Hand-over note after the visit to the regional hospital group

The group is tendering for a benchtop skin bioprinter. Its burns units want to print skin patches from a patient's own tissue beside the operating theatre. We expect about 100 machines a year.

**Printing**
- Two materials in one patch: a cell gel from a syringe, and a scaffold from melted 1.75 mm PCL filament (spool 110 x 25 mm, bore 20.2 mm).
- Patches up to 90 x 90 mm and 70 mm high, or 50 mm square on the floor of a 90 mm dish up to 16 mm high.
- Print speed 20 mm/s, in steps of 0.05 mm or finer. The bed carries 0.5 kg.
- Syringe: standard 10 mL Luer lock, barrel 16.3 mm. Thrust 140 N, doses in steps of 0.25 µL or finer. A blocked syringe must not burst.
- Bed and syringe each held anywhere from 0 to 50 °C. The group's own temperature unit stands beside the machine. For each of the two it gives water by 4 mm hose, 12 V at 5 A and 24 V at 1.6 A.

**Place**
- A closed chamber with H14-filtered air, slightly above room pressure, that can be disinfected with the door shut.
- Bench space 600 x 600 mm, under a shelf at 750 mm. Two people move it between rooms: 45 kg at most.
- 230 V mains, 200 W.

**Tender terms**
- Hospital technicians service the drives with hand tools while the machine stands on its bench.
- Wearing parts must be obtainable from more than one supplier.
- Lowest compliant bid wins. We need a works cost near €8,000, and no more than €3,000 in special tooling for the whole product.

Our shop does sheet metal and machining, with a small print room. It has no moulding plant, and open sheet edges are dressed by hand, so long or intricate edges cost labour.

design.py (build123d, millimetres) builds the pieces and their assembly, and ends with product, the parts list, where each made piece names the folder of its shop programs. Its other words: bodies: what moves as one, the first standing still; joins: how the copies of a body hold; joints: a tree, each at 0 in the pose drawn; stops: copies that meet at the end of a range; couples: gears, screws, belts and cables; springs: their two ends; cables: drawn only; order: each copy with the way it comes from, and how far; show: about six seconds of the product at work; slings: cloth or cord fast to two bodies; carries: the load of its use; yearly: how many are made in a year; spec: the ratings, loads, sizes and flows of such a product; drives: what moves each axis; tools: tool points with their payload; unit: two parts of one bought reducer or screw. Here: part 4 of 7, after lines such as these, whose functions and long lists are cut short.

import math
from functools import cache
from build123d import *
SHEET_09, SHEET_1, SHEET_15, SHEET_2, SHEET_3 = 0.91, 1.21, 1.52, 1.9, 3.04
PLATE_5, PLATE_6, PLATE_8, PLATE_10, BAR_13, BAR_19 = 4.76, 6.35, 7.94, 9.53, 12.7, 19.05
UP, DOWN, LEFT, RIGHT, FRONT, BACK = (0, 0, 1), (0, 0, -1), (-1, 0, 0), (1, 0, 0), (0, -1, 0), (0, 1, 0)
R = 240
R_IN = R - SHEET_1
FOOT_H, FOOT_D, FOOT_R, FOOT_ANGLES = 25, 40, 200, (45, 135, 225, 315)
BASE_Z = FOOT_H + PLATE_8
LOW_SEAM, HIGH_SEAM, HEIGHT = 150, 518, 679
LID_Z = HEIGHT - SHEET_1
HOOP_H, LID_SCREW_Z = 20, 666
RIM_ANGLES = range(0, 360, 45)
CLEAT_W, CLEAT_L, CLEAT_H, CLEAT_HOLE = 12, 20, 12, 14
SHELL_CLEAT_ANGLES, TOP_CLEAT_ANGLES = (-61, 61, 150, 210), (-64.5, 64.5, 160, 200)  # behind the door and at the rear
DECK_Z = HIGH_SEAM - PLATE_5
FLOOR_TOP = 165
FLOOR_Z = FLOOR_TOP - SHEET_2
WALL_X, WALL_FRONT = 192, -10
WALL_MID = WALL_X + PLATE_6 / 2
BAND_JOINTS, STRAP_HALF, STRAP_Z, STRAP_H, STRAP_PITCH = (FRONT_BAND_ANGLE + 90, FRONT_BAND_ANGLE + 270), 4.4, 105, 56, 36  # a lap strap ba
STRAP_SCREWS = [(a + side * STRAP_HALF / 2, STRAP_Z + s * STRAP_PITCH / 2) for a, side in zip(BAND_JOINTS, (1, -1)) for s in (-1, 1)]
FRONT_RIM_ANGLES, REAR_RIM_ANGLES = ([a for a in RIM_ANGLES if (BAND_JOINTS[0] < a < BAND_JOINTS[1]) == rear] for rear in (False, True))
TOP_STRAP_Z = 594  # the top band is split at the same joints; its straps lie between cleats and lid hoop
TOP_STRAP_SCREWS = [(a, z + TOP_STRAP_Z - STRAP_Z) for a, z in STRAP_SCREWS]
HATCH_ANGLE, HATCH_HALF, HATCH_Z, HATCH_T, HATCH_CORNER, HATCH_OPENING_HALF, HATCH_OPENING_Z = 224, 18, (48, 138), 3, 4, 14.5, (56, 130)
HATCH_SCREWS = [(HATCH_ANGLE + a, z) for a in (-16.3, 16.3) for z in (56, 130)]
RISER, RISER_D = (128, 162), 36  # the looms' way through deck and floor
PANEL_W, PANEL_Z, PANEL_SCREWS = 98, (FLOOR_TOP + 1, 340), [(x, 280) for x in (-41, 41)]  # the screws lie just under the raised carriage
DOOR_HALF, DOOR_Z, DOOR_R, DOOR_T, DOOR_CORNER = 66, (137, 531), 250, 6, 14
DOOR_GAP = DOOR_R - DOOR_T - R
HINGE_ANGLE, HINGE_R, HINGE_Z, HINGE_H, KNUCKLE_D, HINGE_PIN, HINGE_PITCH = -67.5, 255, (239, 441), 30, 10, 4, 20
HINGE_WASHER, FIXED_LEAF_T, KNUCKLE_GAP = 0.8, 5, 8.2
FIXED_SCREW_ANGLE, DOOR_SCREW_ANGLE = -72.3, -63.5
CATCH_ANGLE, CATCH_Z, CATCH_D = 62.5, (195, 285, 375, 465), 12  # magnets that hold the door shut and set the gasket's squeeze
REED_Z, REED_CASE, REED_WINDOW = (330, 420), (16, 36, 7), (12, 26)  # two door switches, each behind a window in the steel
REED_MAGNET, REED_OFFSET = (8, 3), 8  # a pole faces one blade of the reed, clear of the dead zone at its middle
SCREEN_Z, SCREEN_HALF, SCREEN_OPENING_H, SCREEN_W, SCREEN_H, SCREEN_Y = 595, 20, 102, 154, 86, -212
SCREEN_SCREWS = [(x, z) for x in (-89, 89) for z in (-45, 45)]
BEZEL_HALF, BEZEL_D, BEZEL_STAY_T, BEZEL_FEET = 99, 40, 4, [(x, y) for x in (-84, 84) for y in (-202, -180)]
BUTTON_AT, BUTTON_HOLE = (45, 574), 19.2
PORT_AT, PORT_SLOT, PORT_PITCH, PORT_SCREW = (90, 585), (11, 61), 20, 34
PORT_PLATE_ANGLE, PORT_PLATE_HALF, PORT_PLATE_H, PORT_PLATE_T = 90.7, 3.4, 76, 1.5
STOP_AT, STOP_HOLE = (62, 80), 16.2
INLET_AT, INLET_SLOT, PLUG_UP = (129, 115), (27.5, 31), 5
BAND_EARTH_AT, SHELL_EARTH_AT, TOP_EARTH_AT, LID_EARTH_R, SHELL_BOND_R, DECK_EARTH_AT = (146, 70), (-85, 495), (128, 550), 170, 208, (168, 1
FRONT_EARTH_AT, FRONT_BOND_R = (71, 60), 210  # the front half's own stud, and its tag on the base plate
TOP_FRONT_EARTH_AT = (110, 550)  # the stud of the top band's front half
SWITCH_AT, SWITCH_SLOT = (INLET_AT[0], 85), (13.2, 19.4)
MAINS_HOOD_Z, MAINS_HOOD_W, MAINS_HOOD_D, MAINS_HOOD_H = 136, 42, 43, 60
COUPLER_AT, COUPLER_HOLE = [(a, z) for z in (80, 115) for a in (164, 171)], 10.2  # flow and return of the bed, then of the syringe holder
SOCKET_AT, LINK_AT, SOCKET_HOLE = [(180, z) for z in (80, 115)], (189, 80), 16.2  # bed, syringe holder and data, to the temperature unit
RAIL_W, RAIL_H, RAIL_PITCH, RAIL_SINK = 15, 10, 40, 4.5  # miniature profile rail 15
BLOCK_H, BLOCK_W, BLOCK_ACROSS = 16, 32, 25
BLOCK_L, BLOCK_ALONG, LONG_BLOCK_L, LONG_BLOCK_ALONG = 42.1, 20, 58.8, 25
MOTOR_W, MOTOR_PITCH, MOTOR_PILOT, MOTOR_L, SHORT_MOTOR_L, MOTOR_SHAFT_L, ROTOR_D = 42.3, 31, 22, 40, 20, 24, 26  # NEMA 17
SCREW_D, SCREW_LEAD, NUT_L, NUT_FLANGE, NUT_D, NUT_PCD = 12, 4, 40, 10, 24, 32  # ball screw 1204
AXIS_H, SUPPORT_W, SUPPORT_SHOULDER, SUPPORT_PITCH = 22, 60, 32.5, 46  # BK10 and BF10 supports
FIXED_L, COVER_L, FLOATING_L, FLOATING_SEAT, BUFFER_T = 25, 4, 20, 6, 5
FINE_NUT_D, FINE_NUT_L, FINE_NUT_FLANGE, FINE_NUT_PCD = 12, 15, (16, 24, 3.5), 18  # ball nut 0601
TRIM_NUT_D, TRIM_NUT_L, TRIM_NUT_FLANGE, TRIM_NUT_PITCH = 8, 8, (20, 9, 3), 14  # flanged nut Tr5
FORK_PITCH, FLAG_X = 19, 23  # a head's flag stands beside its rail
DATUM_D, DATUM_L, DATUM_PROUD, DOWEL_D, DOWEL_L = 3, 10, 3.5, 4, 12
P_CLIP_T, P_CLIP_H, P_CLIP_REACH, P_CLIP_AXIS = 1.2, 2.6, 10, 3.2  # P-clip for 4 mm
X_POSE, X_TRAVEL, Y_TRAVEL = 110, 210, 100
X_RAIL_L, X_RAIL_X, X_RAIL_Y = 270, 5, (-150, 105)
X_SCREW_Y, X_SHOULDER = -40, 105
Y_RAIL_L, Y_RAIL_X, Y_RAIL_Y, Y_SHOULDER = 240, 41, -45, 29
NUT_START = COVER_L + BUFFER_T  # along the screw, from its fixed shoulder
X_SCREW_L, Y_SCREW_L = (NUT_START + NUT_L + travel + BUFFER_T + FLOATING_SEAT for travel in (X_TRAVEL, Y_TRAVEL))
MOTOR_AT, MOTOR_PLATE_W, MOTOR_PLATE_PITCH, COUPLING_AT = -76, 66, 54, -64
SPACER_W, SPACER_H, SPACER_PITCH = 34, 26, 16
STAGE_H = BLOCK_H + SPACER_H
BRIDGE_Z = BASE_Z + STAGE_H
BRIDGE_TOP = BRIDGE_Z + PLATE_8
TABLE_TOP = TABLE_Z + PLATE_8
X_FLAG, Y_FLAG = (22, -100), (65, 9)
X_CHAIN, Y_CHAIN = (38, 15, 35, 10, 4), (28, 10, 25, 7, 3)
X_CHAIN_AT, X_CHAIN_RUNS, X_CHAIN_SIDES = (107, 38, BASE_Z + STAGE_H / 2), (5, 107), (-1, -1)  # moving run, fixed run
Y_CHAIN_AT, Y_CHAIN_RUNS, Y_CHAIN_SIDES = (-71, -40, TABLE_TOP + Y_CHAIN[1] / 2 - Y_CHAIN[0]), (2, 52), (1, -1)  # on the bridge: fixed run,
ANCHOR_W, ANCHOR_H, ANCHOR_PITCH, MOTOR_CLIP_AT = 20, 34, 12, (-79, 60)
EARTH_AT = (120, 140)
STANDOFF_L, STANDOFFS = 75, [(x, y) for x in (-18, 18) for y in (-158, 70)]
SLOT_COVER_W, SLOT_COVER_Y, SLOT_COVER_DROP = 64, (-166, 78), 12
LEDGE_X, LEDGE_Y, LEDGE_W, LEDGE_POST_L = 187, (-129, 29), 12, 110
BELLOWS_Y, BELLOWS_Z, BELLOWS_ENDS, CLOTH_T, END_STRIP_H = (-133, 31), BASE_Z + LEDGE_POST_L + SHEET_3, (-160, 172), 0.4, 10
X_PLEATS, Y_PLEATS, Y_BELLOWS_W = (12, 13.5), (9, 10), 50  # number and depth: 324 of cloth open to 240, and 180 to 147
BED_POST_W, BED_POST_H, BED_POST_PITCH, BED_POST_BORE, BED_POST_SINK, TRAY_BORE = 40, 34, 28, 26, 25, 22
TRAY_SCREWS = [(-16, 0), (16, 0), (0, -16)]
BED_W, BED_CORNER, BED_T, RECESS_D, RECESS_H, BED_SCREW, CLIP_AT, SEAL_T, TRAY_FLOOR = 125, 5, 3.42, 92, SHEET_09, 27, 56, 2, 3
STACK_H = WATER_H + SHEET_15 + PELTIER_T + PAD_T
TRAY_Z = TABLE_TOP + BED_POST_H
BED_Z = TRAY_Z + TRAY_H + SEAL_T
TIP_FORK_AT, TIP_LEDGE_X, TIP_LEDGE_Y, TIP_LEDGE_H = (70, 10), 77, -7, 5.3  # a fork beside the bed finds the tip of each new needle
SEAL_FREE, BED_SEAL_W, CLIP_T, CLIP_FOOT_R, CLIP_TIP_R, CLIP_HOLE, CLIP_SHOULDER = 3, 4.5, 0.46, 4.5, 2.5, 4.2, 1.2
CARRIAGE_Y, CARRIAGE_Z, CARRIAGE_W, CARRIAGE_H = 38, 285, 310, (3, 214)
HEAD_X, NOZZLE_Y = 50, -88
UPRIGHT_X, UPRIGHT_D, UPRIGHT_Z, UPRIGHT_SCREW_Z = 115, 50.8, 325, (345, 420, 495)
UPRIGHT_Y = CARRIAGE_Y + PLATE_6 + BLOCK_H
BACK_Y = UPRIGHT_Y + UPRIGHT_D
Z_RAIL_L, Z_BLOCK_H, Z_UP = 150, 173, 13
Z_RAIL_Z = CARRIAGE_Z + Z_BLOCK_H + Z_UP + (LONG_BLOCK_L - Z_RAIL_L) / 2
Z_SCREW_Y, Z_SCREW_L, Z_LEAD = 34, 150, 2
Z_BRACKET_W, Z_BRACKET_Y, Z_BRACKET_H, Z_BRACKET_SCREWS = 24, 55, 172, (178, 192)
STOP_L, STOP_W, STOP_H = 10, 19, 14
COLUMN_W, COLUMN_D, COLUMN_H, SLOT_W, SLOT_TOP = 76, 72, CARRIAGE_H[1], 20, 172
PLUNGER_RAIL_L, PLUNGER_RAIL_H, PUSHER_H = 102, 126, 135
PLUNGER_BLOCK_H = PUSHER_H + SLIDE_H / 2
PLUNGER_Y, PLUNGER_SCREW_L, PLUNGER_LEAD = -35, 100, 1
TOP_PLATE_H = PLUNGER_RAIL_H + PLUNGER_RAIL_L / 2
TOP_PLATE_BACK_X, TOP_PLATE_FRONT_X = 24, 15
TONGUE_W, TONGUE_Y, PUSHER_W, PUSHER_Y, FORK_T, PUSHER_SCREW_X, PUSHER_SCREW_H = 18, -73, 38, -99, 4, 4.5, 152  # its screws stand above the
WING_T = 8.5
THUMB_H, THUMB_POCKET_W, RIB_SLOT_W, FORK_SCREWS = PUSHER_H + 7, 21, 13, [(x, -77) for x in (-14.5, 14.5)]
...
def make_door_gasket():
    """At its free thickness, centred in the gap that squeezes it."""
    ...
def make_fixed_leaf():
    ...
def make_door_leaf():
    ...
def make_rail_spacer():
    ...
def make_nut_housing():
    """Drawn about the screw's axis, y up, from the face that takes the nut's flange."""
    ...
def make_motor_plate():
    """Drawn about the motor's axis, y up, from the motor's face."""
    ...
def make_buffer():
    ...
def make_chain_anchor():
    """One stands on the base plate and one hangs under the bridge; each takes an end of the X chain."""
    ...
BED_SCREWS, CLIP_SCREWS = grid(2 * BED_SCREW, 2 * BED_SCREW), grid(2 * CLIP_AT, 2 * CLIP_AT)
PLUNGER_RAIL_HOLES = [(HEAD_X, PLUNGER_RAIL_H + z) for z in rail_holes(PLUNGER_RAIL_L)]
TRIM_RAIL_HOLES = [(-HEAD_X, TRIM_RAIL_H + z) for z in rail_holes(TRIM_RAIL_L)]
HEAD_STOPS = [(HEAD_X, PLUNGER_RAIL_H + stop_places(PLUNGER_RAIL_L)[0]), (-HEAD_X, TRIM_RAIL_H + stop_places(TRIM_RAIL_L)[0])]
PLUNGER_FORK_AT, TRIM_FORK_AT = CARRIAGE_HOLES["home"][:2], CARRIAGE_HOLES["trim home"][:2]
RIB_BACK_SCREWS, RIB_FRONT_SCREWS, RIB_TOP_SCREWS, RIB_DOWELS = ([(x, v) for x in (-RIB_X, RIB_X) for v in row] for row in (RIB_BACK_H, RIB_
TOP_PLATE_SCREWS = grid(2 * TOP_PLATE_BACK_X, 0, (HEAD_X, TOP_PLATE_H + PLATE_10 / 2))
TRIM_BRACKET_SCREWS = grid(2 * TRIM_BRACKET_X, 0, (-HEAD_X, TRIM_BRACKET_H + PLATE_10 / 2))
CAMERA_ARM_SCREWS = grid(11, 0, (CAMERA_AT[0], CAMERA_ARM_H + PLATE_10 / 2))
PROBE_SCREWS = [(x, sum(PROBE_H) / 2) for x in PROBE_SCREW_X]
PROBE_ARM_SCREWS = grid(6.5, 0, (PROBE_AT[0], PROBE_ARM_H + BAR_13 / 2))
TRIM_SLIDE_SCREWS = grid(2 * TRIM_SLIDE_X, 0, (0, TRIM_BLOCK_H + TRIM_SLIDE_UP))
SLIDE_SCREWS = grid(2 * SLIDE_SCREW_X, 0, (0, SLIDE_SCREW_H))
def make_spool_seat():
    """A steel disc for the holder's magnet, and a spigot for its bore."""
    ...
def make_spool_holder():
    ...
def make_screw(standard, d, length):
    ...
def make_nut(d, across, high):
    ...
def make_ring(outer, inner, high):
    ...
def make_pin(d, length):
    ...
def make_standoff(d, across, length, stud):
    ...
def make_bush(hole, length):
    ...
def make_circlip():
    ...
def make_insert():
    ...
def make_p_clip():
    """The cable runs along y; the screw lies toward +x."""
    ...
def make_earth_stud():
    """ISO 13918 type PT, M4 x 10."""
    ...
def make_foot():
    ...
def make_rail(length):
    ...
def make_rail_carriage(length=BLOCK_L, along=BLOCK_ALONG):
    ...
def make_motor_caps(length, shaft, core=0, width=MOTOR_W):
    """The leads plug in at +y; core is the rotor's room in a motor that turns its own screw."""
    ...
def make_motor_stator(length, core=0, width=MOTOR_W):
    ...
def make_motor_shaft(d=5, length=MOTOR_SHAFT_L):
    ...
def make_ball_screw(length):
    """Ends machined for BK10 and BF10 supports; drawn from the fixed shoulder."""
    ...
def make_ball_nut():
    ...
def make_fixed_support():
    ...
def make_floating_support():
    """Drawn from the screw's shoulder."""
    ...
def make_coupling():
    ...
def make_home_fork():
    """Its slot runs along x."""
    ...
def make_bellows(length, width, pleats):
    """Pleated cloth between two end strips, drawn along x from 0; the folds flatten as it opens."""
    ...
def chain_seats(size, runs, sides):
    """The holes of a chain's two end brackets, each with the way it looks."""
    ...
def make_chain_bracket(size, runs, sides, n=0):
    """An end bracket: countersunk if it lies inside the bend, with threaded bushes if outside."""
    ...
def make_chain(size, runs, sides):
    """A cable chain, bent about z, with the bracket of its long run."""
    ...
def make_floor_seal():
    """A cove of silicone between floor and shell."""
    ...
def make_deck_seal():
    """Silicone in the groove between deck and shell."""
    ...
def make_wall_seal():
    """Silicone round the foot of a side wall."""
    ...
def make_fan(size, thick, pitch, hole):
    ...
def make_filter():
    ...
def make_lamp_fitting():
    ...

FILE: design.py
def make_case(w, d, h):
    with BuildPart() as case:
        block(-w / 2, w / 2, -d / 2, d / 2, 0, h)
    return case.part


def make_supply():
    """Stands on its long edge; the terminals face +x."""
    with BuildPart() as supply:
        add(make_case(215, 30, 115))
        block(93, 107.5, -15, 2, 12, 103, Mode.SUBTRACT)
        with Locations((-10, -15, 60)), GridLocations(10, 0, 15, 1):
            Box(4, 2, 70, mode=Mode.SUBTRACT)
        holes(at_z(0, grid(SUPPLY_PITCH, 0)), DOWN, 4, 5)
    return supply.part


def eared_box(w, length, h, pitch):
    """A case with a screw lug at each end of y."""
    with BuildPart() as case:
        add(make_case(w, length, h))
        block(-5, 5, -pitch / 2 - 4, pitch / 2 + 4, 0, 2)
        holes(at_z(2, grid(0, pitch)), UP, 3.4, 2)
    return case.part


def make_screen_case():
    """Drawn from the screen's face, which looks toward -y."""
    with BuildPart() as case:
        block(-94, 94, 0, 2, -52, 52)
        block(-84, 84, 2, 9, -50, 50)
        block(-45, 45, 9, 24, -30, 30)
        block(-80, 80, 0, 1, -46, 46, Mode.SUBTRACT)
        holes(at_y(2, SCREEN_SCREWS), BACK, 3.2, 2)
    return case.part


def make_ports():
    w, h = PORT_SLOT[0] - 0.6, PORT_SLOT[1] - 0.6
    with BuildPart() as ports:
        block(-6, 6, -PORT_SCREW - 4, PORT_SCREW + 4, -7.3, -1.3)
        with BuildSketch(Plane.XY.offset(-24)):
            RectangleRounded(w, h, 1)
        extrude(amount=24 + PORT_PLATE_T + 0.3)
        with Locations((0, 0, 0)), GridLocations(0, PORT_PITCH, 1, 3):  # USB type A
            Box(6, 15, 20, mode=Mode.SUBTRACT)
        holes(at_z(-1.3, grid(0, 2 * PORT_SCREW)), UP, 3, 6)
    return ports.part


@cache
def make_panel_unit(thread, behind, *head):
    """A round unit for a panel hole: a threaded body behind the panel, and a head of (radius, z) in front."""
    with BuildPart() as unit:
        turned((0, -behind), (thread / 2 - 0.8, -behind), (thread / 2 - 0.8, -11), (thread / 2, -11), (thread / 2, 0), *head, (0, head[-1][1]))
    return unit.part


def snap_in_body(slot, depth, rim, proud):
    w, h = slot[0] / 2 - 0.15, slot[1] / 2 - 0.15
    with BuildSketch(Plane.XY.offset(-depth)) as outline:
        RectangleRounded(2 * w, 2 * h, 1)
    extrude(outline.sketch, depth)
    block(-w - rim, w + rim, -h - rim, h + rim, 0, proud)
    with BuildSketch(Plane.YZ) as barbs:
        Polygon((-h - 0.6, -1.27), (-h, -6), (h, -6), (h + 0.6, -1.27), align=None)
    extrude(barbs.sketch, 3, both=True)


def make_inlet():
    with BuildPart() as inlet:
        snap_in_body(INLET_SLOT, 24, 2, 3)
        block(-12, 12, PLUG_UP - 8, PLUG_UP + 8, -14, 3, Mode.SUBTRACT)  # IEC 60320 C14
        block(-12, 12, -14, -6, 3, 3.8)  # the fuse's drawer
    return inlet.part


def make_mains_plug():
    with BuildPart() as plug:
        block(-12.03, 12.03, -8, 8, -14, 30)  # a light grip in the inlet
        with Locations((0, 0, 30)):
            Cone(7, 4.5, 24, align=(Align.CENTER, Align.CENTER, Align.MIN))
    return plug.part


def make_mains_switch():
    with BuildPart() as switch:
        snap_in_body(SWITCH_SLOT, 18, 1, 2)
        with BuildSketch(Plane.YZ):
            Polygon((-8, 2), (8, 2), (8, 4.5), (0, 3), (-8, 2.5), align=None)
        extrude(amount=5, both=True)
    return switch.part


def make_ball_mount():
    """Hangs from its arm; drawn from the ball's centre."""
    with BuildPart() as mount:
        turned((0, -3), (8, -3), (8, 12), (10, 14), (10, BALL_DROP), (0, BALL_DROP))
        holes([(0, 0, BALL_DROP)], UP, 6, 9)
        Sphere(6, mode=Mode.SUBTRACT)
        with Locations(Plane((0, -8, 20), z_dir=FRONT)):
            rod(7, 0, 6)
    return mount.part


def make_ball_stud():
    with BuildPart() as stud:
        Sphere(6)
        turned((0, -16), (3, -16), (3, -12), (10, -12), (10, -9), (2.5, -9), (2.5, -4), (0, -4))
    return stud.part


def make_camera_case():
    """The lens looks along +x; drawn from the ball's centre."""
    with BuildPart() as case:
        with BuildSketch(Plane.XY.offset(-28)):
            patch(-42, 34, -34, 10, 1.5)
        extrude(amount=16)
        with BuildSketch(Plane.XY.offset(-15)):  # the seam of its lid
            patch(-43, 35, -35, 11)
            patch(-41.6, 33.6, -33.6, 9.6, 1.1, Mode.SUBTRACT)
        extrude(amount=0.4, mode=Mode.SUBTRACT)
        block(CAMERA_SLOT_X - 0.8, CAMERA_SLOT_X + 0.8, -34, -32, -28, -15.5, Mode.SUBTRACT)  # the slot in its side
        with Locations((20, -22, 0)):  # the head of the lid's screw
            rod(4.5, -12, -11)
        add(make_camera_lens(), mode=Mode.SUBTRACT)
        bore(6, -17, -12)
    return case.part


def make_camera_lens():
    with BuildPart() as lens:
        block(28, 34.5, -11, 10, -27, -13)
        block(26, 30, -13, 8, -26, -16)  # its rim lies behind the case's wall
    return lens.part


def make_tag_reader():
    """A pocket for the ink's tag; drawn from between its screws, y up."""
    with BuildPart() as reader:
        block(-18, 18, 4, 55, 0, 9)
        block(-18, 18, -4, 4, 0, 2)
        with BuildSketch(Plane.XY.offset(3)):
            patch(-12, 12, 50, 68, 4)
        extrude(amount=1)
        holes(at_z(2, grid(TAG_PITCH, 0)), UP, 3.4, 2)
    return reader.part


def make_thermometer():
    with BuildPart() as meter:
        add(make_case(32, 18, 8))
        holes(at_z(0, grid(22, 0)), DOWN, 3, 5)
    return meter.part


def make_spool():
    with BuildPart() as spool:
        r, hub = SPOOL_D / 2, SPINDLE_D / 2 + 0.1
        turned((hub, 0), (r, 0), (r, 2), (r - 7, 2), (r - 7, SPOOL_W - 2), (r, SPOOL_W - 2), (r, SPOOL_W), (hub, SPOOL_W), (hub, SPOOL_W - 3),
               (30, SPOOL_W - 3), (30, 3), (hub, 3))
    return spool.part


# ---------------------------------------------------------------- places
HERE = Location()
X_DRIVE = Plane((X_SHOULDER, X_SCREW_Y, BASE_Z + AXIS_H), x_dir=FRONT, z_dir=LEFT).location
Y_DRIVE = Plane((X_POSE, Y_SHOULDER, BRIDGE_TOP + AXIS_H), x_dir=RIGHT, z_dir=FRONT).location
DRIVES = ((X_DRIVE, X_SCREW_L), (Y_DRIVE, Y_SCREW_L))
NUT_FACE = Pos(0, 0, NUT_START + NUT_L - NUT_FLANGE)
X_MOTOR, Y_MOTOR = X_DRIVE * Pos(0, 0, MOTOR_AT), Y_DRIVE * Pos(0, 0, MOTOR_AT) * Rot(0, 0, 90)
STAGE = Pos(X_POSE, 0, 0)
CARRIAGE = Pos(0, CARRIAGE_Y, CARRIAGE_Z)
SYRINGE, FILAMENT = CARRIAGE * Pos(HEAD_X, 0, 0), CARRIAGE * Pos(-HEAD_X, 0, 0)
HINGES = [Rot(0, 0, HINGE_ANGLE) * Pos(0, -HINGE_R, z) for z in HINGE_Z]
STACKS = [STAGE * Pos(0, 0, TRAY_Z + TRAY_FLOOR), SYRINGE * facing_front(HOLDER_BACK + STACK_H).location * Pos(0, STACK_AT, 0)]
Z_MOTOR = Pos(*Z_MOTOR_AT, HIGH_SEAM) * Rot(0, 180, 0)
PLUNGER_MOTOR = SYRINGE * Pos(0, PLUNGER_Y, TOP_PLATE_H + PLATE_10) * Rot(0, 180, 0)
FEED_MOTOR = FILAMENT * facing_front(FEED_Y).location * Pos(FEED_X, FEED_H, 0)
LEVER = FILAMENT * facing_front(LEVER_Y).location * Pos(LEVER_X, LEVER_PIVOT_H, 0)
HEAD_BOARD = CARRIAGE * Plane((HEAD_BOARD_AT[0], PLATE_6 + BOARD_LIFT, HEAD_BOARD_AT[1]), x_dir=LEFT, z_dir=BACK).location
FITTING = FILAMENT * Pos(0, NOZZLE_Y, FITTING_H)
IDLER = FILAMENT * facing_front(NOZZLE_Y + 2).location * Pos(IDLER_X, FEED_H, 0)
SPRING = FILAMENT * Plane((LEVER_X - LEVER_W / 2, LEVER_Y - PLATE_5 / 2, SPRING_H), z_dir=LEFT).location
HOT_END = FILAMENT * Pos(0, NOZZLE_Y, HOT_H[0])
TRIM_MOTOR = FILAMENT * Pos(0, TRIM_Y, TRIM_BRACKET_H + PLATE_10) * Rot(0, 180, 0)
TRIM_NUT = FILAMENT * Pos(0, TRIM_Y, TRIM_BLOCK_H - TRIM_BLOCK_L / 2) * Rot(180, 0, 0)
BALL = CARRIAGE * Pos(*CAMERA_AT, CAMERA_ARM_H - BALL_DROP)
CAMERA = BALL * Rot(0, 0, CAMERA_YAW) * Rot(0, CAMERA_DIP, 0)
SPOOL = Plane((WALL_X, *SPOOL_AT), z_dir=LEFT).location
HOOD = Pos(*FILTER_AT, HIGH_SEAM)
SCREEN = Pos(0, SCREEN_Y, SCREEN_Z)
X_CHAIN_FRAME, Y_CHAIN_FRAME = Pos(*X_CHAIN_AT), STAGE * Plane(Y_CHAIN_AT, x_dir=FRONT, z_dir=LEFT).location
ANCHOR_FRAMES = [Pos(*ANCHORS[0], BRIDGE_Z) * Rot(180, 0, 0), Pos(*ANCHORS[1], BASE_Z)]
P_CLIPS = [Plane((WALL_X, *WALL_CLIP_AT), x_dir=BACK, z_dir=LEFT).location, Plane((*DECK_CLIP_AT, DECK_Z), x_dir=RIGHT, z_dir=DOWN).location, STAGE * Pos(*MOTOR_CLIP_AT, BRIDGE_TOP)]
DETENTS = [SYRINGE * Plane((-MOUTH_W / 2 - 0.1, DETENT_Y, z), z_dir=RIGHT).location for z in DETENT_H]
DETENT_BALL_X = -math.sqrt(((BARREL_D + DETENT_BALL) / 2) ** 2 - (DETENT_Y - NOZZLE_Y) ** 2)


def upright_rail(x, y, z):
    """A rail that stands upright and faces the front."""
    return Plane((x, y, z), x_dir=UP, z_dir=FRONT).location


def on_carriage(x, z):
    return CARRIAGE * upright_rail(x, 0, z)


def panel(place, r=R):
    return on_shell(*place, r).location


def inside_nut(place, across):
    """A nut on the hollow side of a band, where its corners touch."""
    return panel(place, math.sqrt(R_IN ** 2 - across ** 2 / 3)) * Rot(180, 0, 0)


def placed(frame, points, out, sunk=0):
    return [frame * p for p in seats(points, out, sunk)]


def support_bolts(frame, length):
    return placed(frame, at_y(SUPPORT_SHOULDER - AXIS_H, support_holes(length)), BACK, 5)


PLUG = panel(INLET_AT) * Pos(0, PLUG_UP, 0)
BAND_EARTH, SHELL_EARTH = inside_nut(BAND_EARTH_AT, 8), inside_nut(SHELL_EARTH_AT, 8)
DECK_EARTHS = [Pos(*DECK_EARTH_AT, HIGH_SEAM), *seats([(*SHELL_BOND_AT, DECK_Z)], DOWN)]
EARTH_STUDS = [inside_nut(TOP_EARTH_AT, 5), *seats([around(TOP_EARTH_AT[0], LID_Z, LID_EARTH_R)], DOWN), inside_nut(FRONT_EARTH_AT, 5), inside_nut(TOP_FRONT_EARTH_AT, 5)]
NUT_EARTHS = [BAND_EARTH, SHELL_EARTH, *[p * Pos(0, 0, 1) for p in EARTH_STUDS]]
BASE_EARTHS = seats(at_z(BASE_Z, [EARTH_AT, FRONT_BOND_AT]), UP)
EARTHS = [BASE_EARTHS[0], *NUT_EARTHS, *DECK_EARTHS, BASE_EARTHS[1]]
SUPPLY_SEATS = seats(at_z(DECK_Z, grid(SUPPLY_PITCH, 0, SUPPLY_AT)), DOWN)
ON_DECK = {size: seats([(x, y, HIGH_SEAM) for x, y, d in DECK_HOLES.values() if d == size], UP) for size in (BUSH, BIG_BUSH)}
ON_CARRIAGE = {size: placed(CARRIAGE, [(x, PLATE_6, z) for x, z, d in CARRIAGE_HOLES.values() if d == size], BACK) for size in (BIG_BUSH, USB_BUSH, HOSE_BUSH)}
ON_HEAD = placed(FILAMENT, at_y(SLIDE_BACK + PLATE_6, [HEAD_LEAD_HOLE]), BACK)
X_SPACERS = [STAGE * Pos(0, y, BASE_Z + BLOCK_H) for y in X_RAIL_Y]
Y_SPACERS = [STAGE * Pos(x, 0, BRIDGE_TOP + BLOCK_H) * Rot(0, 0, 90) for x in (-Y_RAIL_X, Y_RAIL_X)]
Z_STOPS = [upright_rail(x, UPRIGHT_Y, Z_RAIL_Z + z) for x in (-UPRIGHT_X, UPRIGHT_X) for z in stop_places(Z_RAIL_L)]
FORKS = [Pos(X_POSE + X_FLAG[0], X_FLAG[1], BASE_Z), STAGE * Pos(*Y_FLAG, BRIDGE_TOP) * Rot(0, 0, 90), upright_rail(0, BACK_Y, Z_FORK_H),
         on_carriage(*PLUNGER_FORK_AT), on_carriage(*TRIM_FORK_AT), STAGE * Pos(*TIP_FORK_AT, TRAY_Z + TIP_LEDGE_H) * Rot(0, 0, 90)]
CLEATS = [Rot(0, 0, a) * Pos(0, -R_IN, z) for angles, z in ((RIM_ANGLES, BASE_Z), (SHELL_CLEAT_ANGLES, DECK_Z - CLEAT_H), (TOP_CLEAT_ANGLES, HIGH_SEAM)) for a in angles]
BED_TOP = BED_Z + BED_T
CLIPS = [STAGE * Pos(x, y, BED_TOP) * Rot(0, 0, math.degrees(math.atan2(-y, -x)) - 45) for x, y in CLIP_SCREWS]  # parked along the edges
COVER_TOP = BRIDGE_TOP + STANDOFF_L + SHEET_15
Y_BELLOWS = [(STANDOFFS[0][1] + 3.5, -BED_POST_W / 2), (BED_POST_W / 2, STANDOFFS[1][1] - 3.5)]  # from the standoffs to the post
CAP, BUTTON, FLUSH, GRUB = "ISO4762", "ISO7380", "ISO10642", "ISO4026"

# name: standard, diameter, length, places. Those of stage, carriage and heads are set with thread locker.
SCREWS = {
    "Underside screw": (BUTTON, 4, 16, seats(at_z(FOOT_H, cleat_holes(RIM_ANGLES) + WALL_SCREWS + POSTS), DOWN)),
    "Earth screw": (BUTTON, 4, 8, [p * Pos(0, 0, 1.3) for p in BASE_EARTHS]),
    "Band earth screw": (BUTTON, 4, 8, [panel(BAND_EARTH_AT)]),
    "Shell earth screw": (BUTTON, 4, 8, [panel(SHELL_EARTH_AT)]),
    "Deck earth screw": (BUTTON, 4, 6, [p * Pos(0, 0, 1.3) for p in DECK_EARTHS]),
    "X rail screw": (CAP, 3, 12, seats(at_z(BASE_Z + RAIL_H, X_RAIL_HOLES), UP, RAIL_SINK)),
    "Y rail screw": (CAP, 3, 12, placed(STAGE, at_z(BRIDGE_TOP + RAIL_H, Y_RAIL_HOLES), UP, RAIL_SINK)),
    **{f"{axis} {name}": entry for axis, (frame, length), spacers in zip("XY", DRIVES, (X_SPACERS, Y_SPACERS)) for name, entry in {
        "support bolt": (CAP, 6, 35, support_bolts(frame, length)),
        "nut screw": (CAP, 4, 20, placed(frame * NUT_FACE, at_z(NUT_FLANGE, NUT_HOLES), UP)),
        "motor screw": (CAP, 3, 12, placed(frame, at_z(MOTOR_AT + BAR_13, MOTOR_HOLES), UP, 4.5)),
        "motor plate bolt": (CAP, 5, 45, placed(frame, at_y(AXIS_H, MOTOR_PLATE_HOLES), BACK, 6)),
        "housing bolt": (CAP, 5, 12, placed(frame, at_y(STAGE_H - AXIS_H + PLATE_8, HOUSING_HOLES), BACK, 5.2)),
        "spacer screw": (CAP, 3, 25, [p for s in spacers for p in placed(s, at_z(SPACER_H, grid(BLOCK_ALONG, BLOCK_ACROSS)), UP, 4.5)]),
        "plate screw": (CAP, 4, 12, [p for s in spacers for p in placed(s, at_z(SPACER_H + PLATE_8, grid(SPACER_PITCH, 0)), UP, 4.4)])}.items()},
    **{f"{axis} fork screw": (BUTTON, 3, 8 if axis != "Z" else 6, placed(fork, at_z(3, grid(FORK_PITCH, 0)), UP)) for axis, fork in zip(("X", "Y", "Z", "Plunger", "Trim", "Tip"), FORKS)},
    "Bed post screw": (CAP, 4, 16, placed(STAGE, at_z(TRAY_Z, grid(BED_POST_PITCH, BED_POST_PITCH)), UP, BED_POST_SINK)),
    "Slot cover screw": (BUTTON, 4, 8, placed(STAGE, at_z(COVER_TOP, STANDOFFS), UP)),
    "Tray screw": (FLUSH, 3, 10, placed(STAGE, at_z(TRAY_Z + TRAY_FLOOR, TRAY_SCREWS), UP)),
    "Bed screw": (FLUSH, 3, 16, placed(STAGE, at_z(BED_TOP - RECESS_H, BED_SCREWS), UP)),
    "Ledge screw": (BUTTON, 4, 10, seats(at_z(BELLOWS_Z, LEDGE_POSTS), UP)),
    "Fixed anchor screw": (BUTTON, 3, 16, seats(at_z(FOOT_H, FIXED_ANCHOR_SCREWS), DOWN)),
    "Moving anchor screw": (BUTTON, 3, 16, placed(STAGE, at_z(BRIDGE_TOP, MOVING_ANCHOR_SCREWS), UP)),
    "X chain screw": (FLUSH, 3, 10, [p for points, out in chain_seats(X_CHAIN, X_CHAIN_RUNS, X_CHAIN_SIDES) for p in placed(X_CHAIN_FRAME, points, (0, -out[1], 0), -X_CHAIN[4])]),
    "Y chain screw": (BUTTON, 3, 5, placed(STAGE, at_z(BRIDGE_Z, Y_CHAIN_SCREWS[0]), DOWN)),
    "Table chain screw": (FLUSH, 3, 10, placed(STAGE, at_z(TABLE_TOP + Y_CHAIN[4], Y_CHAIN_SCREWS[1]), UP)),
    **{f"{where} clip screw": (BUTTON, 4, 8, [clip * Pos(P_CLIP_REACH, 0, P_CLIP_H)]) for where, clip in zip(("Wall", "Deck", "Bridge"), P_CLIPS)},
    "Hatch screw": ("TAPPING", 2.9, 9.5, [panel(p, R + HATCH_T) for p in HATCH_SCREWS]),
    "Floor screw": (BUTTON, 4, 10, seats(at_z(FLOOR_TOP, POSTS), UP)),
    "Back wall screw": (CAP, 4, 12, seats(at_y(BACK_Y + PLATE_5, BACK_WALL_SCREWS), BACK)),
    "Panel screw": (BUTTON, 3, 6, seats(at_y(BACK_Y - SHEET_2, PANEL_SCREWS), FRONT)),
    "Thermometer screw": (BUTTON, 3, 8, seats(at_y(BACK_Y + PLATE_5, grid(22, 0, THERMOMETER_AT)), BACK)),
    "Z rail screw": (CAP, 3, 12, seats([(x, UPRIGHT_Y - RAIL_H, Z_RAIL_Z + z) for x in (-UPRIGHT_X, UPRIGHT_X) for z in rail_holes(Z_RAIL_L)], FRONT, RAIL_SINK)),
    "Z stop screw": (CAP, 3, 16, [p * Pos(0, 0, STOP_H - 3.5) for p in Z_STOPS]),
    "Carriage screw": (CAP, 3, 6, placed(CARRIAGE, at_y(0, Z_BLOCK_HOLES), FRONT, 3.5)),
    "Z bracket screw": (FLUSH, 4, 16, placed(CARRIAGE, [(0, 0, z) for z in Z_BRACKET_SCREWS], FRONT)),
    "Z nut screw": (CAP, 3, 30, placed(CARRIAGE * Pos(0, Z_SCREW_Y, 0), at_z(Z_BRACKET_H, SMALL_NUT_HOLES), DOWN)),
    "Z motor screw": (BUTTON, 3, 8, seats(at_z(DECK_Z, grid(MOTOR_PITCH, MOTOR_PITCH, Z_MOTOR_AT)), DOWN)),
    "Head rail screw": (CAP, 3, 10, placed(CARRIAGE, at_y(-RAIL_H, PLUNGER_RAIL_HOLES + TRIM_RAIL_HOLES), FRONT, RAIL_SINK)),
    "Head stop screw": (CAP, 3, 16, placed(CARRIAGE, at_y(-STOP_H, HEAD_STOPS), FRONT, 3.5)),
    "Slide screw": (CAP, 3, 12, placed(SYRINGE, at_y(-BLOCK_H - WING_T, grid(BLOCK_ACROSS, BLOCK_ALONG, (0, PLUNGER_BLOCK_H))), FRONT)),
    "Plunger motor screw": (CAP, 3, 10, placed(SYRINGE, at_z(TOP_PLATE_H, grid(MOTOR_PITCH, MOTOR_PITCH, (0, PLUNGER_Y))), DOWN, 3.3)),
    "Top plate screw": (CAP, 4, 16, placed(CARRIAGE, at_y(PLATE_6, TOP_PLATE_SCREWS), BACK)),
    "Plunger nut screw": (CAP, 3, 35, placed(SYRINGE, at_z(PUSHER_H, grid(0, FINE_NUT_PCD, (0, PLUNGER_Y))), DOWN)),
    "Rib screw": (CAP, 4, 16, placed(SYRINGE, at_y(PLATE_6, RIB_BACK_SCREWS), BACK)),
    "Rib top screw": (CAP, 4, 20, placed(SYRINGE, at_z(TOP_PLATE_H + PLATE_10, RIB_TOP_SCREWS), UP)),
    "Holder plate screw": (CAP, 4, 25, placed(SYRINGE, at_y(HOLDER_BACK, RIB_FRONT_SCREWS), FRONT, 4.5)),
    "Holder screw": (CAP, 3, 30, placed(SYRINGE, [(0, NOZZLE_Y, z) for z in HOLDER_SCREW_H], FRONT, 12)),
    "Holder cap screw": (FLUSH, 3, 10, placed(SYRINGE, at_z(HOLDER_H[1] + FLANGE_SPRING[0] + CAP_T, HOLDER_CAP_SCREWS), UP)),
    "Column floor screw": (BUTTON, 3, 8, placed(SYRINGE, at_z(0, COLUMN_FLOOR_SCREWS), DOWN)),
    "Column screw": (BUTTON, 3, 8, placed(SYRINGE, at_y(-COLUMN_D, grid(2 * TOP_PLATE_FRONT_X, 0, (0, TOP_PLATE_H + PLATE_10 / 2))), FRONT)
                     + [p for side in (LEFT, RIGHT) for p in placed(SYRINGE, [(side[0] * COLUMN_W / 2, COLUMN_SCREW_Y, COLUMN_SCREW_H)], side)]),
    "Pusher screw": (CAP, 3, 30, placed(SYRINGE, at_y(PUSHER_Y, grid(2 * PUSHER_SCREW_X, 0, (0, PUSHER_SCREW_H))), FRONT, 4)),
    "Fork screw": (FLUSH, 3, 10, placed(SYRINGE, at_z(PUSHER_H, FORK_SCREWS), DOWN)),
    "Trim block screw": (CAP, 3, 20, placed(FILAMENT, at_y(SLIDE_BACK, grid(BLOCK_ACROSS, BLOCK_ALONG, (0, TRIM_BLOCK_H))), FRONT, 3.7)),

    "Trim bracket screw": (CAP, 3, 12, placed(CARRIAGE, at_y(PLATE_6, TRIM_BRACKET_SCREWS), BACK)),
    "Trim motor screw": (CAP, 2.5, 10, placed(TRIM_MOTOR, at_z(PLATE_10, SMALL_MOTOR_HOLES), UP, TRIM_MOTOR_SUNK)),
    "Trim nut screw": (CAP, 3, 10, placed(TRIM_NUT, at_z(TRIM_NUT_FLANGE[2], grid(TRIM_NUT_PITCH, 0)), UP)),
    "Head slide screw": (FLUSH, 4, 12, placed(FILAMENT, at_y(SLIDE_Y, TRIM_SLIDE_SCREWS), FRONT)),
    "Head screw": (FLUSH, 4, 10, placed(FILAMENT, at_y(SLIDE_Y, SLIDE_SCREWS), FRONT)),
    "Cold block screw": (CAP, 4, 12, placed(FILAMENT, at_y(SLIDE_BACK + PLATE_6, COLD_SCREWS), BACK)),
    "Head fan screw": (BUTTON, 3, 16, placed(FILAMENT, at_x(COLD_X - 10, grid(HEAD_FAN_PITCH, HEAD_FAN_PITCH, HEAD_FAN_AT)), LEFT)),
    "Guard screw": (BUTTON, 3, 6, placed(FILAMENT, at_y(COLD_Y - SHEET_1, GUARD_SCREWS), FRONT)),
    "Head cover screw": (BUTTON, 3, 6, placed(FILAMENT, at_x(HEAD_W / 2, HEAD_SCREWS), RIGHT) + placed(FILAMENT, at_x(-HEAD_W / 2, HEAD_SCREWS[2:]), LEFT)),
    "Heater set screw": (GRUB, 3, 4, placed(HOT_END, [(HEATER_X, 0, 0), (THERMISTOR_X, 0, 1.5), (CUT_OUT_X, 0, 1.5)], DOWN)),
    "Wheel set screw": (GRUB, 3, 3, placed(FEED_MOTOR, [(0, WHEEL_D / 2, WHEEL_SCREW)], BACK)),
    "Knob set screw": (GRUB, 3, 5, placed(FEED_MOTOR, [(0, -5 - (SPIGOT_D - SPIGOT_PLAY) / 2, WHEEL_END + KNOB_SCREW)], FRONT)),
    "Spring screw": (GRUB, 6, 12, [SPRING * Pos(0, 0, SPRING_L + 12)]),
    "Feed motor screw": (BUTTON, 3, 6, placed(FILAMENT, at_y(FEED_Y - 3, FEED_MOTOR_SCREWS), FRONT)),
    "Feeder screw": (CAP, 3, 12, placed(FILAMENT, at_y(SLIDE_BACK, FEEDER_SCREWS), BACK)),
    "Feeder cap screw": (FLUSH, 3, 10, placed(FILAMENT, at_y(DOME_Y, FEEDER_CAP_SCREWS), FRONT)),
    "Camera arm screw": (BUTTON, 3, 12, placed(CARRIAGE, at_y(PLATE_6, CAMERA_ARM_SCREWS), BACK)),
    "Ball mount screw": (BUTTON, 6, 16, [BALL * Pos(0, 0, BALL_DROP + PLATE_10)]),
    "Probe holder screw": (CAP, 3, 20, placed(CARRIAGE, at_y(-PROBE_D, PROBE_SCREWS), FRONT, 3.5)),
    "Probe arm screw": (CAP, 3, 16, placed(CARRIAGE, at_y(PLATE_6, PROBE_ARM_SCREWS), BACK)),
    "Comb screw": (BUTTON, 3, 10, placed(CARRIAGE, at_y(PLATE_6 + 4, COMB_SCREWS), BACK)),
    "Tag reader screw": (BUTTON, 3, 8, placed(CARRIAGE, at_y(-2, grid(TAG_PITCH, 0, TAG_AT)), FRONT)),
    "Carriage board screw": (BUTTON, 3, 6, placed(HEAD_BOARD, at_z(BOARD_T, HEAD_BOARD_HOLES), UP)),
    "Spool seat screw": (FLUSH, 3, 8, [SPOOL * Pos(0, 0, SHEET_3)]),
    "Deck screw": (CAP, 4, 12, seats(at_z(HIGH_SEAM, WALL_SCREWS + UPRIGHT_TOPS), UP)),
    "Shell cleat screw": (BUTTON, 4, 12, seats(at_z(HIGH_SEAM, cleat_holes(SHELL_CLEAT_ANGLES)), UP)),
    "Top cleat screw": (BUTTON, 4, 12, seats(at_z(DECK_Z, cleat_holes(TOP_CLEAT_ANGLES)), DOWN)),
    "Lamp screw": (BUTTON, 3, 10, seats(at_z(HIGH_SEAM, LAMP_SCREWS), UP)),
    "Supply screw": (BUTTON, 4, 10, [p * Pos(0, 0, 0.8) for p in SUPPLY_SEATS]),
    "Ballast screw": (BUTTON, 3, 6, seats(at_z(HIGH_SEAM + 2, grid(0, BALLAST_PITCH, BALLAST_AT)), UP)),
    "Board screw": (BUTTON, 3, 6, seats(at_z(HIGH_SEAM + BOARD_LIFT + BOARD_T, BOARD_SCREWS), UP)),
    "Loom clamp screw": (BUTTON, 3, 10, seats(at_z(HIGH_SEAM + CLAMP_T, LOOM_CLAMP_SCREWS), UP)),
    "Hood screw": (CAP, 4, 55, placed(HOOD, at_z(HOOD_H, grid(HOOD_PITCH, HOOD_PITCH)), UP)),
    "Fan screw": (CAP, 4, 45, placed(HOOD, at_z(HOOD_H + FAN_T, grid(FAN_PITCH, FAN_PITCH)), UP)),
    "Bezel screw": (BUTTON, 4, 10, seats(at_z(HIGH_SEAM + 5, BEZEL_FEET), UP)),
    "Screen screw": ("TAPPING", 2.9, 9.5, placed(SCREEN, at_y(2, SCREEN_SCREWS), BACK)),
    "Base band screw": (BUTTON, 3, 6, [panel((a, BASE_SCREW_Z)) for a in FRONT_RIM_ANGLES]),
    "Rear band screw": (BUTTON, 3, 6, [panel((a, BASE_SCREW_Z)) for a in REAR_RIM_ANGLES]),
    "Strap screw": (BUTTON, 3, 6, [panel(p) for p in STRAP_SCREWS]),
    "Shell screw": (BUTTON, 3, 6, [panel((a, SHELL_SCREW_Z)) for a in SHELL_CLEAT_ANGLES]),
    "Top band screw": (BUTTON, 3, 6, [panel((a, TOP_SCREW_Z)) for a in TOP_CLEAT_ANGLES]),
    "Top strap screw": (BUTTON, 3, 6, [panel(p) for p in TOP_STRAP_SCREWS]),
    "Lid screw": (BUTTON, 3, 6, [panel((a, LID_SCREW_Z)) for a in RIM_ANGLES]),
    "Port screw": (BUTTON, 3, 8, [panel(p, R + PORT_PLATE_T) for p in PORT_SCREWS]),
    "Hinge screw": (BUTTON, 3, 16, [panel((FIXED_SCREW_ANGLE, z), R + FIXED_LEAF_T) for z in HINGE_SCREW_Z]),
    "Door screw": (BUTTON, 3, 10, [panel((DOOR_SCREW_ANGLE, z), DOOR_R - DOOR_T) * Rot(180, 0, 0) for z in HINGE_SCREW_Z]),
}


def screws(name):
    standard, d, length, places = SCREWS[name]
    return [p * make_screw(standard, d, length) for p in places]


def copies(places, piece):
    return [p * piece for p in places]


if __name__ == "__main__":
    feet = [Pos(*around(a, 0, FOOT_R)) for a in FOOT_ANGLES]
    x_cover = (X_POSE - SLOT_COVER_W / 2, X_POSE + SLOT_COVER_W / 2)
    anchor_y, bellows_w = sum(BELLOWS_Y) / 2, BELLOWS_Y[1] - BELLOWS_Y[0]
    under_cover = [STAGE * Plane((0, y, COVER_TOP - SHEET_15 - 0.3), x_dir=BACK, z_dir=DOWN).location for y, _ in Y_BELLOWS]
    both = [frame for frame, _ in DRIVES]
    assembly = Compound(children=[
        Pos(0, 0, FOOT_H) * make_base_plate(),  # Base plate-1
        *copies(feet, make_foot()),  # Foot
        *copies(feet, make_pin(FOOT_D + 2, 3)),  # Foot pad
        *copies([p * Pos(0, 0, FOOT_H - 4) for p in feet], make_nut(8, 13, 4)),  # Foot nut
        *copies(CLEATS, make_rim_cleat()),  # Rim cleat
        HERE * make_base_band(),  # Base band-1
        *copies([Rot(0, 0, a) * Pos(0, 0, z) * Rot(0, over, 0) for z in (STRAP_Z, TOP_STRAP_Z) for a, over in zip(BAND_JOINTS, (0, 180))], make_band_strap()),  # Band strap
        HERE * make_rear_band(),  # Rear band-1
        HERE * make_seam_hoop(),  # Seam hoop-1
        HERE * make_base_hatch(),  # Base hatch-1
        Rot(0, 0, INLET_AT[0]) * Pos(0, -R_IN, MAINS_HOOD_Z) * make_mains_hood(),  # Mains hood-1
        HERE * make_chamber_shell(),  # Chamber shell-1
        HERE * make_top_band(),  # Top band-1
        HERE * make_rear_top_band(),  # Rear top band-1
        Pos(0, 0, LID_Z) * make_lid(),  # Lid-1
        Pos(0, 0, LID_Z - HOOP_H) * make_lid_hoop(),  # Lid hoop-1
        Pos(-WALL_MID, 0, BASE_Z) * make_left_wall(),  # Left wall-1
        Pos(WALL_MID, 0, BASE_Z) * make_right_wall(),  # Right wall-1
        *copies([Pos(*p, z) for z in (BASE_Z - 4, DECK_Z - 6) for p in WALL_DOWELS], make_pin(DATUM_D, DATUM_L)),  # Wall dowel
        Pos(0, BACK_Y, 0) * make_back_wall(),  # Back wall-1
        Pos(0, BACK_Y, 0) * make_service_panel(),  # Service panel-1
        Pos(0, 0, FLOOR_Z) * make_floor(),  # Floor-1
        Pos(0, 0, FLOOR_TOP) * make_floor_seal(),  # Floor seal-1
        *copies([Pos(x, 0, FLOOR_TOP) for x in (-WALL_MID, WALL_MID)], make_wall_seal()),  # Wall seal
        Pos(0, 0, HIGH_SEAM) * make_deck_seal(),  # Deck seal-1
        *copies([Pos(*p, BASE_Z) for p in POSTS], make_floor_post()),  # Floor post
        *copies([Pos(x, anchor_y, FLOOR_Z) * Rot(0, 0, a) for x, a in zip(BELLOWS_ENDS, (0, 180))], make_bellows_anchor()),  # Bellows anchor
        Pos(BELLOWS_ENDS[0], anchor_y, BELLOWS_Z) * make_bellows(x_cover[0] - BELLOWS_ENDS[0], bellows_w, X_PLEATS),  # Left bellows-1
        Pos(x_cover[1], anchor_y, BELLOWS_Z) * make_bellows(BELLOWS_ENDS[1] - x_cover[1], bellows_w, X_PLEATS),  # Right bellows-1
        under_cover[0] * make_bellows(Y_BELLOWS[0][1] - Y_BELLOWS[0][0], Y_BELLOWS_W, Y_PLEATS),  # Front bellows-1
        under_cover[1] * make_bellows(Y_BELLOWS[1][1] - Y_BELLOWS[1][0], Y_BELLOWS_W, Y_PLEATS),  # Rear bellows-1
        *copies([Pos(*p, BASE_Z) for p in LEDGE_POSTS], make_standoff(4, 7, LEDGE_POST_L, 7)),  # Ledge standoff
        *copies([Pos(0, y, BELLOWS_Z - SHEET_3) for y in LEDGE_Y], make_bellows_ledge()),  # Bellows ledge
        X_CHAIN_FRAME * make_chain(X_CHAIN, X_CHAIN_RUNS, X_CHAIN_SIDES),  # X chain-1
        X_CHAIN_FRAME * make_chain_bracket(X_CHAIN, X_CHAIN_RUNS, X_CHAIN_SIDES),  # X chain bracket-1
        Y_CHAIN_FRAME * make_chain(Y_CHAIN, Y_CHAIN_RUNS, Y_CHAIN_SIDES),  # Y chain-1
        Y_CHAIN_FRAME * make_chain_bracket(Y_CHAIN, Y_CHAIN_RUNS, Y_CHAIN_SIDES),  # Y chain bracket-1
        *copies(ANCHOR_FRAMES, make_chain_anchor()),  # Chain anchor
        *copies(P_CLIPS, make_p_clip()),  # P-clip
        Pos(0, 0, DECK_Z) * make_deck(),  # Deck-1
        *copies([Pos(0, LOOM_Y, HIGH_SEAM + CLAMP_T / 2) * Rot(over, 0, 0) for over in (0, 180)], make_loom_clamp()),  # Loom clamp
        HERE * make_door_frame(),  # Door frame-1
        HERE * make_window(),  # Window-1
        HERE * make_door_gasket(),  # Door gasket-1
        *copies([panel((CATCH_ANGLE, z), R - 0.03) for z in CATCH_Z], make_pin(CATCH_D, DOOR_GAP)),  # Door magnet
        *copies(HINGES, make_fixed_leaf()),  # Fixed leaf
        *copies(HINGES, make_door_leaf()),  # Door leaf
        *copies([p * Pos(0, 0, -14) for p in HINGES], make_pin(HINGE_PIN, 28)),  # Hinge pin
        *copies([p * Pos(0, 0, -HINGE_WASHER / 2) for p in HINGES], make_ring(9, 4.3, HINGE_WASHER)),  # Hinge washer
        *copies([inside_nut((FIXED_SCREW_ANGLE, z), 5.5) for z in HINGE_SCREW_Z], make_nut(3, 5.5, 2.4)),  # Hinge nut
        *copies([inside_nut((CATCH_ANGLE, z), REED_CASE[0] * math.sqrt(3) / 2) for z in REED_Z], make_case(*REED_CASE)),  # Door switch
        *copies([panel((CATCH_ANGLE, z + REED_OFFSET), DOOR_R - DOOR_T - REED_MAGNET[1] - 0.03) for z in REED_Z], make_pin(*REED_MAGNET)),  # Switch magnet
        SCREEN * make_screen_bezel(),  # Screen bezel-1
        SCREEN * make_screen_case(),  # Screen computer-1
        SCREEN * Pos(0, 0.5, -46) * make_case(160, 1, 92),  # Screen glass-1
        HERE * make_port_plate(),  # Port plate-1
        panel(PORT_AT) * make_ports(),  # USB ports-1
        panel(BUTTON_AT) * make_panel_unit(19, 30, (11, 0), (11, 1), (9.5, 2.5), (7.5, 2.5), (7.5, 1.8), (7, 1.8), (7, 2.5)),  # Power button-1
        inside_nut(BUTTON_AT, 22) * make_nut(19, 22, 3),  # Power button nut-1
        panel(STOP_AT) * make_panel_unit(16, 32, (11, 0), (11, 9), (7, 9), (7, 14), (15, 15), (15, 23), (12, 26)),  # Stop button-1
        inside_nut(STOP_AT, 19) * make_nut(16, 19, 4),  # Stop button nut-1
        panel(INLET_AT) * make_inlet(),  # Mains inlet-1
        PLUG * make_mains_plug(),  # Mains plug-1
        panel(SWITCH_AT) * make_mains_switch(),  # Mains switch-1
        *copies([panel(p) for p in COUPLER_AT], make_panel_unit(10, 24, (7.5, 0), (7.5, 4), (6, 4), (6, 14))),  # Water coupler
        *copies([inside_nut(p, 14) for p in COUPLER_AT], make_nut(10, 14, 3)),  # Water coupler nut
        *copies([panel(p) for p in SOCKET_AT], make_panel_unit(16, 16, (9.5, 0), (9.5, 2), (8, 2), (8, 8))),  # Temperature socket
        panel(LINK_AT) * make_panel_unit(16, 16, (9.5, 0), (9.5, 2), (8, 2), (8, 8)),  # Link socket-1
        *copies([inside_nut(p, 19) for p in SOCKET_AT], make_nut(16, 19, 3)),  # Temperature socket nut
        inside_nut(LINK_AT, 19) * make_nut(16, 19, 3),  # Link socket nut-1
        *copies(EARTH_STUDS, make_earth_stud()),  # Earth stud
        *copies(EARTHS, make_ring(8, 4.3, 0.5)),  # Toothed washer
        *copies([p * Pos(0, 0, 0.5) for p in EARTHS], make_ring(9, 4.3, 0.8)),  # Earth tag
        *copies([p * Pos(0, 0, 1.3) for p in NUT_EARTHS], make_nut(4, 7, 3.2)),  # Earth nut
        *copies([Pos(*RISER, z) for z in (FLOOR_TOP, HIGH_SEAM)], make_bush(RISER_D, PLATE_5)),  # Riser bush
        *copies(ON_DECK[BUSH] + seats(at_y(BACK_Y, HOSE_HOLES), FRONT), make_bush(BUSH, PLATE_5)),  # Cable bush
        *copies(ON_DECK[BIG_BUSH] + seats(at_y(BACK_Y, [HOLDER_LEAD_HOLE]), FRONT), make_bush(BIG_BUSH, PLATE_5)),  # Loom bush
        *copies(ON_CARRIAGE[BIG_BUSH] + ON_HEAD, make_bush(BIG_BUSH, PLATE_6)),  # Long bush
        *copies(ON_CARRIAGE[USB_BUSH], make_bush(USB_BUSH, PLATE_6)),  # USB bush
        *copies(ON_CARRIAGE[HOSE_BUSH], make_bush(HOSE_BUSH, PLATE_6)),  # Hose bush
        HOOD * Pos(0, 0, (SEAL_T - SEAL_FREE) / 2) * make_filter_seal(),  # Filter seal-1
        HOOD * Pos(0, 0, SEAL_T) * make_filter(),  # Filter-1
        HOOD * make_filter_hood(),  # Filter hood-1
        *copies([HOOD * Pos(*p, HOOD_H) for p in grid(FAN_PITCH, FAN_PITCH)], make_insert()),  # Fan insert
        HOOD * Pos(0, 0, HOOD_H) * make_fan(120, FAN_T, FAN_PITCH, 4.4),  # Filter fan-1
        *copies([Pos(x, LAMP_Y, DECK_Z) for x in (-LAMP_X, LAMP_X)], make_lamp_fitting()),  # Lamp fitting
        *copies([Pos(x, LAMP_Y + 106, DECK_Z - 15) * Rot(90, 0, 0) for x in (-LAMP_X, LAMP_X)], make_pin(15.5, 212)),  # Germicidal tube
        *copies([Pos(x, STRIP_Y, DECK_Z - 3) for x in (-STRIP_X, STRIP_X)], make_case(10, 130, 3)),  # Light strip
        Pos(*SUPPLY_AT, HIGH_SEAM) * make_supply(),  # Power supply-1
        *copies(SUPPLY_SEATS, make_ring(9, 4.3, 0.8)),  # Supply washer
        Pos(*BALLAST_AT, HIGH_SEAM) * eared_box(34, 108, 22, BALLAST_PITCH),  # Lamp ballast-1
        Pos(*BOARD_AT, HIGH_SEAM + BOARD_LIFT) * make_control_board(),  # Control board-1
        *copies(seats(at_z(HIGH_SEAM, BOARD_SCREWS), UP) + placed(CARRIAGE, at_y(PLATE_6, HEAD_BOARD_SCREWS), BACK), make_standoff(3, 5.5, BOARD_LIFT, 4.5)),  # Board standoff
        facing_front(BACK_Y).location * Pos(*THERMOMETER_AT) * make_thermometer(),  # Thermometer-1
        SPOOL * make_spool_seat(),  # Spool seat-1
        SPOOL * Pos(0, 0, SHEET_3 - SEAT_SPIGOT) * make_spool_holder(),  # Spool holder-1
        SPOOL * Pos(0, 0, SHEET_3) * make_pin(MAGNET_D, MAGNET_T),  # Spool magnet-1
        SPOOL * Pos(0, 0, SHEET_3 - SEAT_SPIGOT + 0.5) * make_spool(),  # Spool-1
        *copies([Pos(X_RAIL_X, y, BASE_Z) for y in X_RAIL_Y], make_rail(X_RAIL_L)),  # X rail
        *copies([Pos(*p, BASE_Z + DATUM_PROUD - DATUM_L) for p in X_DATUMS] + [STAGE * Pos(*p, BRIDGE_TOP + DATUM_PROUD - DATUM_L) for p in Y_DATUMS], make_pin(DATUM_D, DATUM_L)),  # Datum pin
        *copies([STAGE * Pos(0, y, BASE_Z) for y in X_RAIL_Y], make_rail_carriage()),  # X rail carriage
        *copies([STAGE * Pos(x, Y_RAIL_Y, BRIDGE_TOP) * Rot(0, 0, 90) for x in (-Y_RAIL_X, Y_RAIL_X)], make_rail(Y_RAIL_L)),  # Y rail
        *copies([p * Pos(0, 0, -BLOCK_H) for p in Y_SPACERS], make_rail_carriage()),  # Y rail carriage
        *copies(X_SPACERS + Y_SPACERS, make_rail_spacer()),  # Rail spacer
        X_DRIVE * make_ball_screw(X_SCREW_L),  # X screw-1
        Y_DRIVE * make_ball_screw(Y_SCREW_L),  # Y screw-1
        X_DRIVE * NUT_FACE * make_ball_nut(),  # X nut-1
        Y_DRIVE * NUT_FACE * make_ball_nut(),  # Y nut-1
        *copies([p * NUT_FACE for p in both], make_nut_housing()),  # Nut housing
        *copies(both, make_fixed_support()),  # Fixed support
        *copies([p * Pos(0, 0, -FIXED_L - 0.5) for p in both], make_ring(16, 10, FIXED_L + 0.5)),  # Fixed bearing rings
        *copies([p * Pos(0, 0, -FIXED_L - 8.5) for p in both], make_nut(10, 16, 8)),  # Bearing lock nut
        *copies([p * Pos(0, 0, length) for p, length in DRIVES], make_floating_support()),  # Floating support
        *copies([p * Pos(0, 0, length) for p, length in DRIVES], make_ring(12.5, 7.99, 7)),  # Floating bearing ring
        *copies([p * Pos(0, 0, length + 7.02) for p, length in DRIVES], make_circlip()),  # Circlip
        *copies([p * Pos(0, 0, z) for p, length in DRIVES for z in (COVER_L, length - FLOATING_SEAT - BUFFER_T)], make_buffer()),  # Buffer
        *copies([p * Pos(0, 0, COUPLING_AT) for p in both], make_coupling()),  # Coupling
        *copies([p * Pos(0, 0, MOTOR_AT) for p in both], make_motor_plate()),  # Motor plate
        *copies([X_MOTOR, Y_MOTOR, FEED_MOTOR], make_motor_caps(MOTOR_L, 5)),  # Stepper caps
        *copies([X_MOTOR, Y_MOTOR, FEED_MOTOR], make_motor_stator(MOTOR_L)),  # Stepper stator
        *copies([X_MOTOR, Y_MOTOR, FEED_MOTOR], make_motor_shaft()),  # Stepper shaft

        *copies(FORKS, make_home_fork()),  # Home fork
